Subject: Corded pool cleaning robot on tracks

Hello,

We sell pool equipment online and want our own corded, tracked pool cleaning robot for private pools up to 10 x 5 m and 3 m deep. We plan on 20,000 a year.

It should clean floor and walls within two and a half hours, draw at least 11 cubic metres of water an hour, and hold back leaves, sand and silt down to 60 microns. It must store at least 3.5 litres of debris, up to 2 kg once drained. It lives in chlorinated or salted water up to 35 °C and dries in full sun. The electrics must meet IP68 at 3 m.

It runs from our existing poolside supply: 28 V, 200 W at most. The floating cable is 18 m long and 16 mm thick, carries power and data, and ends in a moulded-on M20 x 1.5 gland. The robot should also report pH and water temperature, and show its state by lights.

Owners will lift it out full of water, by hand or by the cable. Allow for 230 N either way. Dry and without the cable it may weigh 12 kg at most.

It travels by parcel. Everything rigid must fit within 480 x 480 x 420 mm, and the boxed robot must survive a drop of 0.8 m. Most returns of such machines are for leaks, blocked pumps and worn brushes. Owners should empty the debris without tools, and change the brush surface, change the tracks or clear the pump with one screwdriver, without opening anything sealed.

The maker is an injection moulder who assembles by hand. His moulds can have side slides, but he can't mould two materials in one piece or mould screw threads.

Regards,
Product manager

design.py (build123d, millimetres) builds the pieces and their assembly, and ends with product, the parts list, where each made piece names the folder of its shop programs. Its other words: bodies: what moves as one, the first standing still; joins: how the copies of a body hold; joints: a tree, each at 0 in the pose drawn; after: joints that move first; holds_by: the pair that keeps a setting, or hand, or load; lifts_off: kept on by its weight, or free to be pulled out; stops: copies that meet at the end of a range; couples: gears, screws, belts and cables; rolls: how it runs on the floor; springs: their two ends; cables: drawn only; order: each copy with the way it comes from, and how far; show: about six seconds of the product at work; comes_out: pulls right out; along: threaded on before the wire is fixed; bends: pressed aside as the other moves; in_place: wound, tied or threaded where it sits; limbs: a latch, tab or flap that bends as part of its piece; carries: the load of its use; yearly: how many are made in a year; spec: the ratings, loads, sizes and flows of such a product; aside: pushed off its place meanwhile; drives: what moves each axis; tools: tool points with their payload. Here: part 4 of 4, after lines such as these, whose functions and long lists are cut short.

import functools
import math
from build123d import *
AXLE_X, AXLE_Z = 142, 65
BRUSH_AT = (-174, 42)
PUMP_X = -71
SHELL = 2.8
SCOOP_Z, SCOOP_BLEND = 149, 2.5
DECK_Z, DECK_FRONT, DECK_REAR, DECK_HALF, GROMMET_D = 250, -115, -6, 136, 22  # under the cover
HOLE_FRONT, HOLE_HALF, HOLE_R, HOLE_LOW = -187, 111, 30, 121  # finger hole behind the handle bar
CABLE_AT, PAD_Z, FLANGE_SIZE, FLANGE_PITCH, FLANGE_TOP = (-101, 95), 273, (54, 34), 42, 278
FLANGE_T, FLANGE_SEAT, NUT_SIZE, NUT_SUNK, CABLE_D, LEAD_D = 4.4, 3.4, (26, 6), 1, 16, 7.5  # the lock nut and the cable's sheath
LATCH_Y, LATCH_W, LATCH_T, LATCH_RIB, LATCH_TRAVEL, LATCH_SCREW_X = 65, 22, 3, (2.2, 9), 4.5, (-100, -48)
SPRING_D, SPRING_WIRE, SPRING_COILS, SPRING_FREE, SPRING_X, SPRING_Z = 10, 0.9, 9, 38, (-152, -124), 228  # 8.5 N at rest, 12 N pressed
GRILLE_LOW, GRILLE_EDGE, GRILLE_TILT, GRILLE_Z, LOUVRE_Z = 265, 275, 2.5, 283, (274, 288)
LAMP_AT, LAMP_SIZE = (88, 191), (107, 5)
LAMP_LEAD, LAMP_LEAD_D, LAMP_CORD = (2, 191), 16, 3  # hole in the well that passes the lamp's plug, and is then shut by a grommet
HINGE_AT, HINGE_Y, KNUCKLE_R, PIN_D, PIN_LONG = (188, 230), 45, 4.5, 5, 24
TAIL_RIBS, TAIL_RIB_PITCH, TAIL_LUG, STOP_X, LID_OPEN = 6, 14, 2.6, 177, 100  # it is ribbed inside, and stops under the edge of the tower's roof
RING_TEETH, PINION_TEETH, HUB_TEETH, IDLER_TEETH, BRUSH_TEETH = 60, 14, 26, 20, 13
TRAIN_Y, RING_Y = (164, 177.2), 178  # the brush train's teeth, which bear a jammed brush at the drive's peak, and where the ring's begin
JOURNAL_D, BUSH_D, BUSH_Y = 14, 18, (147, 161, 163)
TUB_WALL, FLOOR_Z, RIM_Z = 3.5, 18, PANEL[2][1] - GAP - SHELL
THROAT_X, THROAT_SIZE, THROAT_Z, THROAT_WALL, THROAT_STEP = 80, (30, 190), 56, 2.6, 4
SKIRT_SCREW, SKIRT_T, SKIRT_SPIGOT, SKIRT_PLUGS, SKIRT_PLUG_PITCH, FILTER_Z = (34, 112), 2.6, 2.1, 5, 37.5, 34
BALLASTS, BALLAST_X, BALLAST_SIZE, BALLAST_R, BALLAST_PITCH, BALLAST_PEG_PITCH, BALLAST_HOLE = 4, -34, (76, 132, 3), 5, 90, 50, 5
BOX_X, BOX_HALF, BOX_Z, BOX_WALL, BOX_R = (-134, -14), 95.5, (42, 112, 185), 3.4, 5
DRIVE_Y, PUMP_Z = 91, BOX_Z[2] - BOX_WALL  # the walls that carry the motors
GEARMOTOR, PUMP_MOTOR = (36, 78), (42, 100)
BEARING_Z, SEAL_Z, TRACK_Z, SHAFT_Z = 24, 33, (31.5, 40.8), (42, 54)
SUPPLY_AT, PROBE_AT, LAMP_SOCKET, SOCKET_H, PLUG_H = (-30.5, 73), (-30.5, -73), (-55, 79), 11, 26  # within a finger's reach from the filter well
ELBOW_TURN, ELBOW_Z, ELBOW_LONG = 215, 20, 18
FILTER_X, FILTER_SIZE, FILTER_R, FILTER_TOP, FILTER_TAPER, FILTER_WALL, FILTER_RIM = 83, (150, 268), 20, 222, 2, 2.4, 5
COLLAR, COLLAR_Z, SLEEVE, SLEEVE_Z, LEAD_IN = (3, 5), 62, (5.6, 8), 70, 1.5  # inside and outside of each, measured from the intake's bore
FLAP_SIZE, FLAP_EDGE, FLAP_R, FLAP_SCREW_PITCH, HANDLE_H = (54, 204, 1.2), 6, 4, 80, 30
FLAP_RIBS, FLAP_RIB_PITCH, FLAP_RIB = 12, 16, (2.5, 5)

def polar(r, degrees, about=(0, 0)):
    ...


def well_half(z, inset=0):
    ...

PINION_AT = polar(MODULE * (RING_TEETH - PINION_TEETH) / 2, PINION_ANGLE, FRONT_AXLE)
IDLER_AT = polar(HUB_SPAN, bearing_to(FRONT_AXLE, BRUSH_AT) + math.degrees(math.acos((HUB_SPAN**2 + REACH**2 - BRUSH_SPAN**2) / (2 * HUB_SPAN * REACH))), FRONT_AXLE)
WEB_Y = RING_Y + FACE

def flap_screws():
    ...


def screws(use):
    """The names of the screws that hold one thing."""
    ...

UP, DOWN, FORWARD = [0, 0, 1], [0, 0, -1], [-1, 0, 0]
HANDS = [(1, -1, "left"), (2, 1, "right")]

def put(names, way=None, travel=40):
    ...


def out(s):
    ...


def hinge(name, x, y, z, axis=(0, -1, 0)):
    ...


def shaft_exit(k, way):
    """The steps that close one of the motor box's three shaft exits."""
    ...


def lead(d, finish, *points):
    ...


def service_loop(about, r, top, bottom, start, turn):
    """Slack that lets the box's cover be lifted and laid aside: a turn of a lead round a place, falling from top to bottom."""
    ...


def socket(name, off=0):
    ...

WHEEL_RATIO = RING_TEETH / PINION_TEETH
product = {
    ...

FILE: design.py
    "bodies": {
        "chassis": ["Chassis-1"],
        **{f"{hand} {end} wheel": [f"Wheel-{2 * k - j}", f"Wheel cap-{2 * k - j}"] for k, s, hand in HANDS for j, end in ((1, "front"), (0, "rear"))},
        **{name: [turns, motor, f"Drive shaft-{k}", f"Set screw-{k}", f"Bearing inner ring-{k}", (screws("pinions") + screws("impeller"))[k - 1]] for k, name, turns, motor in (
            (1, "left pinion", "Pinion-1", "Gearmotor shaft-1"), (2, "right pinion", "Pinion-2", "Gearmotor shaft-2"), (3, "impeller", "Impeller-1", "Pump motor shaft-1"))},
        **{f"{hand} idler": [f"Idler-{k}"] for k, s, hand in HANDS},
        **{f"{hand} brush": [*(f"{name}-{k}" for name in ("Brush gear", "Drive plug", "Idle plug", "Brush tube", "Brush sleeve")), screws("brushes")[k - 1]] for k, s, hand in HANDS},
        "latch": ["Latch slide-1"],
        "lid": ["Lid-1", "Lid seal-1", "Lid catch-1", "Lid catch-2", *screws("catches")],
        "fine filter": ["Fine filter-1", "Fine mesh-1"],
        "basket": ["Basket-1", "Coarse mesh-1", "Basket handle-1", "Intake flap-1", "Flap bar-1", *screws("flap")],
    },
    "joins": [
        ["Hook pocket-1", "Front cover-1", "weld"], ["Basket handle-1", "Basket-1", "weld"],  # ultrasonic; the energy directors are left off
        ["Fine mesh-1", "Fine filter-1", "weld"], ["Coarse mesh-1", "Basket-1", "weld"],  # a worn mesh is changed with its frame
        ["Desiccant-1", "Motor box-1", "press"],
        ["Grommet-1", "Handle frame-1", "snap"], ["Skirt-1", "Chassis-1", "snap"], ["Grille-1", "Handle frame-1", "snap"], ["Lid seal-1", "Lid-1", "press"],
        *([f"Gear bush-{k}", "Chassis-1", "snap"] for k in (1, 2, 3, 4)),
        *([f"Shaft seal-{k}", f"Shaft cover-{k}", "press"] for k in (1, 2, 3)),  # the seal's ribbed rubber rim is 0.3 over its nominal size
        *([f"Bearing inner ring-{k}", f"Drive shaft-{k}", "press"] for k in (1, 2, 3)),
        *([f"Wheel cap-{k}", f"Wheel-{k}", "snap"] for k in (1, 2, 3, 4)),
        *(join for k in (1, 2) for join in (
            [f"Hinge pin-{k}", "Body-1", "press"], [f"Idler pin-{k}", "Chassis-1", "press"], [f"Brush sleeve-{k}", f"Brush tube-{k}", "snap"],
            [f"Track cover-{k}", "Chassis-1", "snap"], [f"Drain flap-{k}", "Chassis-1", "snap"], [f"Lamp grommet-{k}", "Body-1", "snap"],
            [f"Float-{k}", "Chassis-1", "rests"],  # when dry; under water it rises in its slots against the body's shelf
            [f"Drive plug-{k}", f"Brush tube-{k}", "glue"], [f"Idle plug-{k}", f"Brush tube-{k}", "glue"])),
    ],
    "joints": [
        *(joint for k, s, hand in HANDS for joint in (
            hinge(f"{hand} front wheel", -AXLE_X, s * WEB_Y, AXLE_Z), hinge(f"{hand} rear wheel", AXLE_X, s * WEB_Y, AXLE_Z),
            hinge(f"{hand} pinion", PINION_AT[0], s * BUSH_Y[0], PINION_AT[1]), hinge(f"{hand} idler", IDLER_AT[0], s * TRAIN_Y[0], IDLER_AT[1]),
            hinge(f"{hand} brush", BRUSH_AT[0], s * BUSH_Y[0], BRUSH_AT[1]))),
        hinge("impeller", PUMP_X, 0, PUMP_Z + BEARING_Z, UP),
        {"name": "latch", "type": "slide", "on": "chassis", "moves": "latch", "at": [sum(LATCH_SCREW_X) / 2, 0, DECK_Z], "axis": [1, 0, 0], "range": [0, LATCH_TRAVEL]},
        {**hinge("lid", HINGE_AT[0], 0, HINGE_AT[1], (0, 1, 0)), "range": [0, LID_OPEN], "after": {"latch": LATCH_TRAVEL}, "holds_by": ["Lid catch-1", "Latch slide-1"]},
        {"name": "fine filter", "type": "slide", "on": "chassis", "moves": "fine filter", "at": [FILTER_X, 0, FILTER_Z], "axis": UP, "range": [0, 210],
         "after": {"lid": LID_OPEN}, "comes_out": True, "lifts_off": True},
        {"name": "basket", "type": "slide", "on": "fine filter", "moves": "basket", "at": [FILTER_X, 0, FILTER_TOP], "axis": UP, "range": [0, 200],
         "after": {"lid": LID_OPEN}, "comes_out": True, "lifts_off": True},
    ],
    "stops": [*({"joint": "lid", "at": at, "between": ["Lid-1", "Body-1"]} for at in (0, LID_OPEN)),
              *({"joint": "latch", "at": at, "between": ["Latch slide-1", "Handle frame-1"]} for at in (0, LATCH_TRAVEL))],
    "springs": [{"copy": "Latch spring-1", "from": ["latch", [SPRING_X[0], 0, SPRING_Z]], "to": ["chassis", [SPRING_X[1], 0, SPRING_Z]]}],
    "limbs": [{"name": "intake flap", "of": "Intake flap-1", "box": [[FLAP_EDGE, -FLAP_SIZE[1], -1], [*FLAP_SIZE[:2], FLAP_SIZE[2] + FLAP_RIB[1] + 1]],
               "at": [flap_screws()[1][0] + FLAP_EDGE, 0, SLEEVE_Z + FLAP_SIZE[2]], "axis": [0, -1, 0], "range": [0, 60]}],
    "bends": [["Lid seal-1", "Basket-1"]],
    "couples": [couple for k, s, hand in HANDS for couple in (
        {"follows": f"{hand} pinion", "drive": f"{hand} front wheel", "ratio": WHEEL_RATIO, "between": [f"Pinion-{k}", f"Wheel-{2 * k - 1}"]},
        {"follows": f"{hand} rear wheel", "drive": f"{hand} front wheel", "between": [f"Wheel-{2 * k}", f"Wheel-{2 * k - 1}"], "belt": f"Track-{k}"},
        {"follows": f"{hand} idler", "drive": f"{hand} front wheel", "ratio": -HUB_TEETH / IDLER_TEETH, "between": [f"Idler-{k}", f"Wheel-{2 * k - 1}"]},
        {"follows": f"{hand} brush", "drive": f"{hand} idler", "ratio": -IDLER_TEETH / BRUSH_TEETH, "between": [f"Brush gear-{k}", f"Idler-{k}"]})],
    "drives": [*({"joint": f"{hand} front wheel", "by": [f"Gearmotor-{k}", f"Gearmotor shaft-{k}"], "rated": 3, "peak": 5.6, "speed": 168} for k, s, hand in HANDS),
               {"joint": "impeller", "by": ["Pump motor-1", "Pump motor shaft-1"], "rated": 0.25, "peak": 0.5, "speed": 16800}],
    # The wheels roll on their tracks, and the tracks on the floor
    "rolls": {"along": FORWARD, "wheels": [[f"{hand} front wheel", f"Wheel-{2 * k - 1}"] for k, s, hand in HANDS]},
    "tools": [{"on": "Basket-1", "at": [FILTER_X, 0, SLEEVE_Z], "payload_kg": 2}],
    # Rails. 28 V, 7 A at most, from the poolside supply, whose button is the stop and cuts this rail: floating cable -> supply plug -> J1 -> fuses F1 and F2.
    #   28 V behind F1 (5 A): the pump (3.6 A) by switch Q4, J4 and shunt R1, which amplifier U7 reads; its speed is set through Q1 so that it never draws more, and it is cut after a second at under half speed.
    #   28 V behind F2 (3 A): each gearmotor (0.9 A, 1.6 A at the limit) from its H-bridge, U3 and U4, by J2 and J3; a drive whose encoder stands still for a second is cut;
    #         both light bars (40 mA each) by J6, J7 and the lamp plugs, through Q2.
    #   3.3 V, 0.1 A, from converter U1: controller U2, gyroscope U5, pH buffer U6, amplifier U7, the Hall encoders (J2, J3), the pump's tacho (J4), the probe (J5), and
    #         thermistor R21, by which the controller rests the drives while the box is over 65 C.
    #   The cable's third core carries the data to and from the supply, through Q3.
    "cables": [
        lead(LEAD_D, "#77768c plastic", ((*CABLE_AT, FLANGE_TOP - 12), DOWN), ((*CABLE_AT, DECK_Z - SHELL), DOWN), ((-110, 101, 219), (-0.65, -0.05, -1)), ((-119, 83, 196), (0.1, -1, -0.45)),
             ((-101, 56, 196), (1, -0.45, 0.3)), ((-68, 56, 203), (1, 0, 0.1)),
             ((*polar(ELBOW_LONG, ELBOW_TURN, SUPPLY_AT), BOX_Z[2] + ELBOW_Z), (*polar(-1, ELBOW_TURN), 0))),
        lead(6, "black rubber", ((*SUPPLY_AT, BOX_Z[2] - 8), DOWN), *service_loop((-57, 61), 24, 142, 102, 90, 180), socket("supply")),
        lead(5, "black rubber", ((*polar(PUMP_MOTOR[0] / 2, 15, (PUMP_X, 0)), PUMP_Z - PUMP_MOTOR[1] + 9), (*polar(1, 15), 0)), ((-29, -11, 92), (0, -1, 0.1)),
             ((-29, -34, 117), UP), ((-29, -10, 141), (0, 1, 0)), ((-29, 14, 117), DOWN), socket("pump")),
        lead(3, "black rubber", ((*PROBE_AT, BOX_Z[2] - 8), DOWN), *service_loop((-52, -55), 22, 150, 105, 30, 450), socket("probe")),
        *(lead(d, finish, ((PINION_AT[0] + 17, s * (25 + off), PINION_AT[1] + 6), (1, 0, 0.3)), socket(f"{hand} motor", s * off))
          for k, s, hand in HANDS for d, finish, off in ((1.8, "red plastic", 5), (1.8, "black plastic", 2.5), (3, "#77768c plastic", -2.5))),  # plus, minus, encoder
        *(lead(LAMP_CORD, "black rubber", ((LAMP_AT[0] - LAMP_SIZE[0] / 2 - 5, s * 157, LAMP_AT[1]), FORWARD), ((14, s * 158, LAMP_AT[1]), FORWARD),
               ((LAMP_LEAD[0], s * well_half(LAMP_LEAD[1], SHELL / 2), LAMP_LEAD[1]), out(-s)), ((-3, s * 108, 207), (-0.3, -s, 0.7)), ((-33, s * 86, 226), (-1, -s * 0.45, 0)),
               ((LAMP_SOCKET[0], s * LAMP_SOCKET[1], BOX_Z[2] + PLUG_H), DOWN)) for k, s, hand in HANDS),
        *(lead(3, "black rubber", ((LAMP_SOCKET[0], s * LAMP_SOCKET[1], BOX_Z[2] - 8), DOWN), *service_loop((-105, s * 66), 18, 158, 110, s * 90, s * 540), socket(f"{hand} lamp"))
          for k, s, hand in HANDS),
    ],
    "order": [
        {"group": "motor unit", "steps": [
            put("Motor box-1"),
            *(step for k, s, hand in HANDS for step in (
                {"put": [f"Gearmotor-{k}", f"Gearmotor shaft-{k}"], "path": [[0, -s * 21, 0], [0, 0, 70]]}, *shaft_exit(k, out(s)))),
            put("Main board-1", UP, 70), put(screws("board"), UP, 80), put("Desiccant-1", UP, 80), put("Box gasket-1", UP, 10),
            {"group": "box top", "steps": [
                put("Box cover-1"), put(["Supply socket-1", "Lamp socket-1", "Lamp socket-2", "Probe socket-1"], UP, 25),
                put(["Lock nut M16-1", "Lock nut M12-1", "Lock nut M12-2", "Lock nut M12-3"], DOWN, 80),
                put("Heat plate-1", DOWN, 80), put(["Pump motor-1", "Pump motor shaft-1"], DOWN, 100), *shaft_exit(3, UP)]},
            put("@box top", UP, 45), put(screws("box"), UP, 100),
            put("Impeller-1", UP, 20), put(screws("impeller"), UP, 20), put("Duct-1", UP, 65), put(screws("duct"), UP, 90)]},
        {"group": "brush", "steps": [
            put("Brush support-1"),
            *(step for k, s, hand in HANDS for step in (
                {"group": f"{hand} roller", "steps": [put(f"Brush tube-{k}"), put(f"Drive plug-{k}", out(s), 35), put(f"Idle plug-{k}", out(-s), 30),
                                                      {"put": [f"Brush sleeve-{k}"], "in_place": "wound"}]}, put(f"@{hand} roller", out(s), 30)))]},
        {"group": "top", "steps": [
            put("Body-1"), put("Light bar-1", out(-1), 25), put("Light bar-2", out(1), 25), *(put(f"Lamp grommet-{k}", out(s), 20) for k, s, hand in HANDS),
            put("Left panel-1", out(-1), 120), put("Right panel-1", out(1), 120),
            put(screws("panels")[:3], out(1), 20), put(screws("panels")[3:], out(-1), 20),
            {"group": "handle", "steps": [
                put("Handle frame-1"), put("Grommet-1", UP, 30),
                {"group": "latch", "steps": [put("Latch slide-1"), put("Latch spring-1", (1, 0, 0), 140)]},
                put("@latch", UP, 75), put([f"Wide washer-{k}" for k in (5, 6, 7, 8)], UP, 25), put(screws("latch"), UP, 35),
                {"group": "cover", "steps": [put("Front cover-1"), put("Hook pocket-1", FORWARD, 45)]},
                put("@cover", UP, 100), put(screws("cover"), DOWN, 130),
                {"group": "cable entry", "steps": [put("Cable flange-1"), put("Lock nut M20-1", DOWN, 14), put(["Spiral gland-1", "Floating cable-1"], UP, 20)]},
                put("@cable entry", UP, 20), put(screws("flange"), UP, 25)]},
            put("@handle", UP, 120), put(screws("frame"), DOWN, 200)]},
        put("Chassis-1"), put(["Drain flap-1", "Drain flap-2"], DOWN, 15), put("Skirt-1", DOWN, 15),
        put([f"Wide washer-{k}" for k in (1, 2, 3, 4)], DOWN, 20), put(screws("skirt"), DOWN, 20),
        *(put(f"Ballast-{k + 1}", UP, 150) for k in range(BALLASTS)), put(screws("ballast"), UP, 160),
        *(put([f"Gear bush-{2 * k - 1}", f"Gear bush-{2 * k}"], out(s), 30) for k, s, hand in HANDS),
        put("@motor unit", UP, 140), put(screws("feet"), DOWN, 30), put(["Float-1", "Float-2"], UP, 110),
        put("@brush", FORWARD, 100), put(screws("support"), DOWN, 20), put("@top", UP, 240),
        put("Guide vanes-1", UP, 40), put("Grille-1", UP, 45),
        # The plugs and the probe are reached through the empty filter well; each plug hangs on its lead, which is long enough to lie there
        *({"put": names, "path": [[0, 0, 9], [110, 0, 0], [0, 0, 110]]} for names in (["Lamp plug-1", "Lamp plug-2"], ["Supply plug-1", "Probe-1"])),
        *(step for k, s, hand in HANDS for step in (
            put(screws("body")[3 * k - 3:3 * k], out(s), 25),
            put(f"Brush gear-{k}", out(s), 50), put(screws("brushes")[k - 1], out(s), 60), put(f"Pinion-{k}", out(s), 50), put(screws("pinions")[k - 1], out(s), 55),
            put(f"Idler-{k}", out(s), 30), put(f"Idler pin-{k}", out(s), 35),
            *(put([f"{name}-{2 * k - 1}", f"{name}-{2 * k}"], out(s), 40) for name in ("Wheel bush", "Wheel", "Wheel disc")),
            put(screws("wheels")[2 * k - 2:2 * k], out(s), 50), put(f"Track-{k}", out(s), 45), put([f"Wheel cap-{2 * k - 1}", f"Wheel cap-{2 * k}"], out(s), 25),
            put(f"Track cover-{k}", out(s), 80))),
        {"group": "cassette", "steps": [put("Fine filter-1"), put("Fine mesh-1", UP, 190)]}, put("@cassette", UP, 210),
        {"group": "basket", "steps": [put("Basket-1"), put("Coarse mesh-1", UP, 180), put("Intake flap-1", UP, 170), put("Flap bar-1", UP, 170),
                                      put(screws("flap"), UP, 170), put("Basket handle-1", UP, 10)]},
        put("@basket", UP, 200),
        {"group": "lid", "steps": [put("Lid-1"), put(["Lid catch-1", "Lid catch-2"], DOWN, 45), put(screws("catches"), DOWN, 50), put("Lid seal-1", DOWN, 20)]},
        {**put("@lid", UP, 70), "aside": {"Latch slide-1": [LATCH_TRAVEL, 0, 0]}},
        *(put(f"Hinge pin-{k}", out(s), 30) for k, s, hand in HANDS),
    ],
    "show": [{"light": True, "seconds": 0.2}, {"move": {"impeller": 360, "intake flap": 50}, "seconds": 0.3},
             {"move": {"roll": 360, "impeller": 2520}, "seconds": 2.1, "steady": True}, {"move": {"roll": 0, "impeller": 4680}, "seconds": 2.1, "steady": True},
             {"move": {"latch": LATCH_TRAVEL, "intake flap": 0}, "seconds": 0.2}, {"move": {"lid": LID_OPEN}, "seconds": 0.7}, {"move": {"basket": 190}, "seconds": 0.6},
             {"move": {"basket": 0}, "seconds": 0.5}, {"move": {"lid": 0}, "seconds": 0.5}, {"move": {"latch": 0}, "seconds": 0.1}],
    "carries": [{"on": ["Basket-1"], "newtons": 20}],
    "spec": {"grams": 10000, "volts": 28, "watts": 200, "ip": 68,
             "loads": [{"on": "Handle frame-1", "newtons": 230, "way": FORWARD, "at": [HOLE_FRONT, 0, SCOOP_Z - 8]},  # lifted out full of water
                       {"on": "Spiral gland-1", "newtons": 230, "way": UP, "at": [*CABLE_AT, FLANGE_TOP + 20]}],  # or hauled out by its cable
             "flows": [{"of": "water", "bar": 0.05, "in": [THROAT_X, 0, FLOOR_Z + 2], "out": [PUMP_X + 26, 0, LOUVRE_Z[0]], "open": {"intake flap": 60}}]},
}
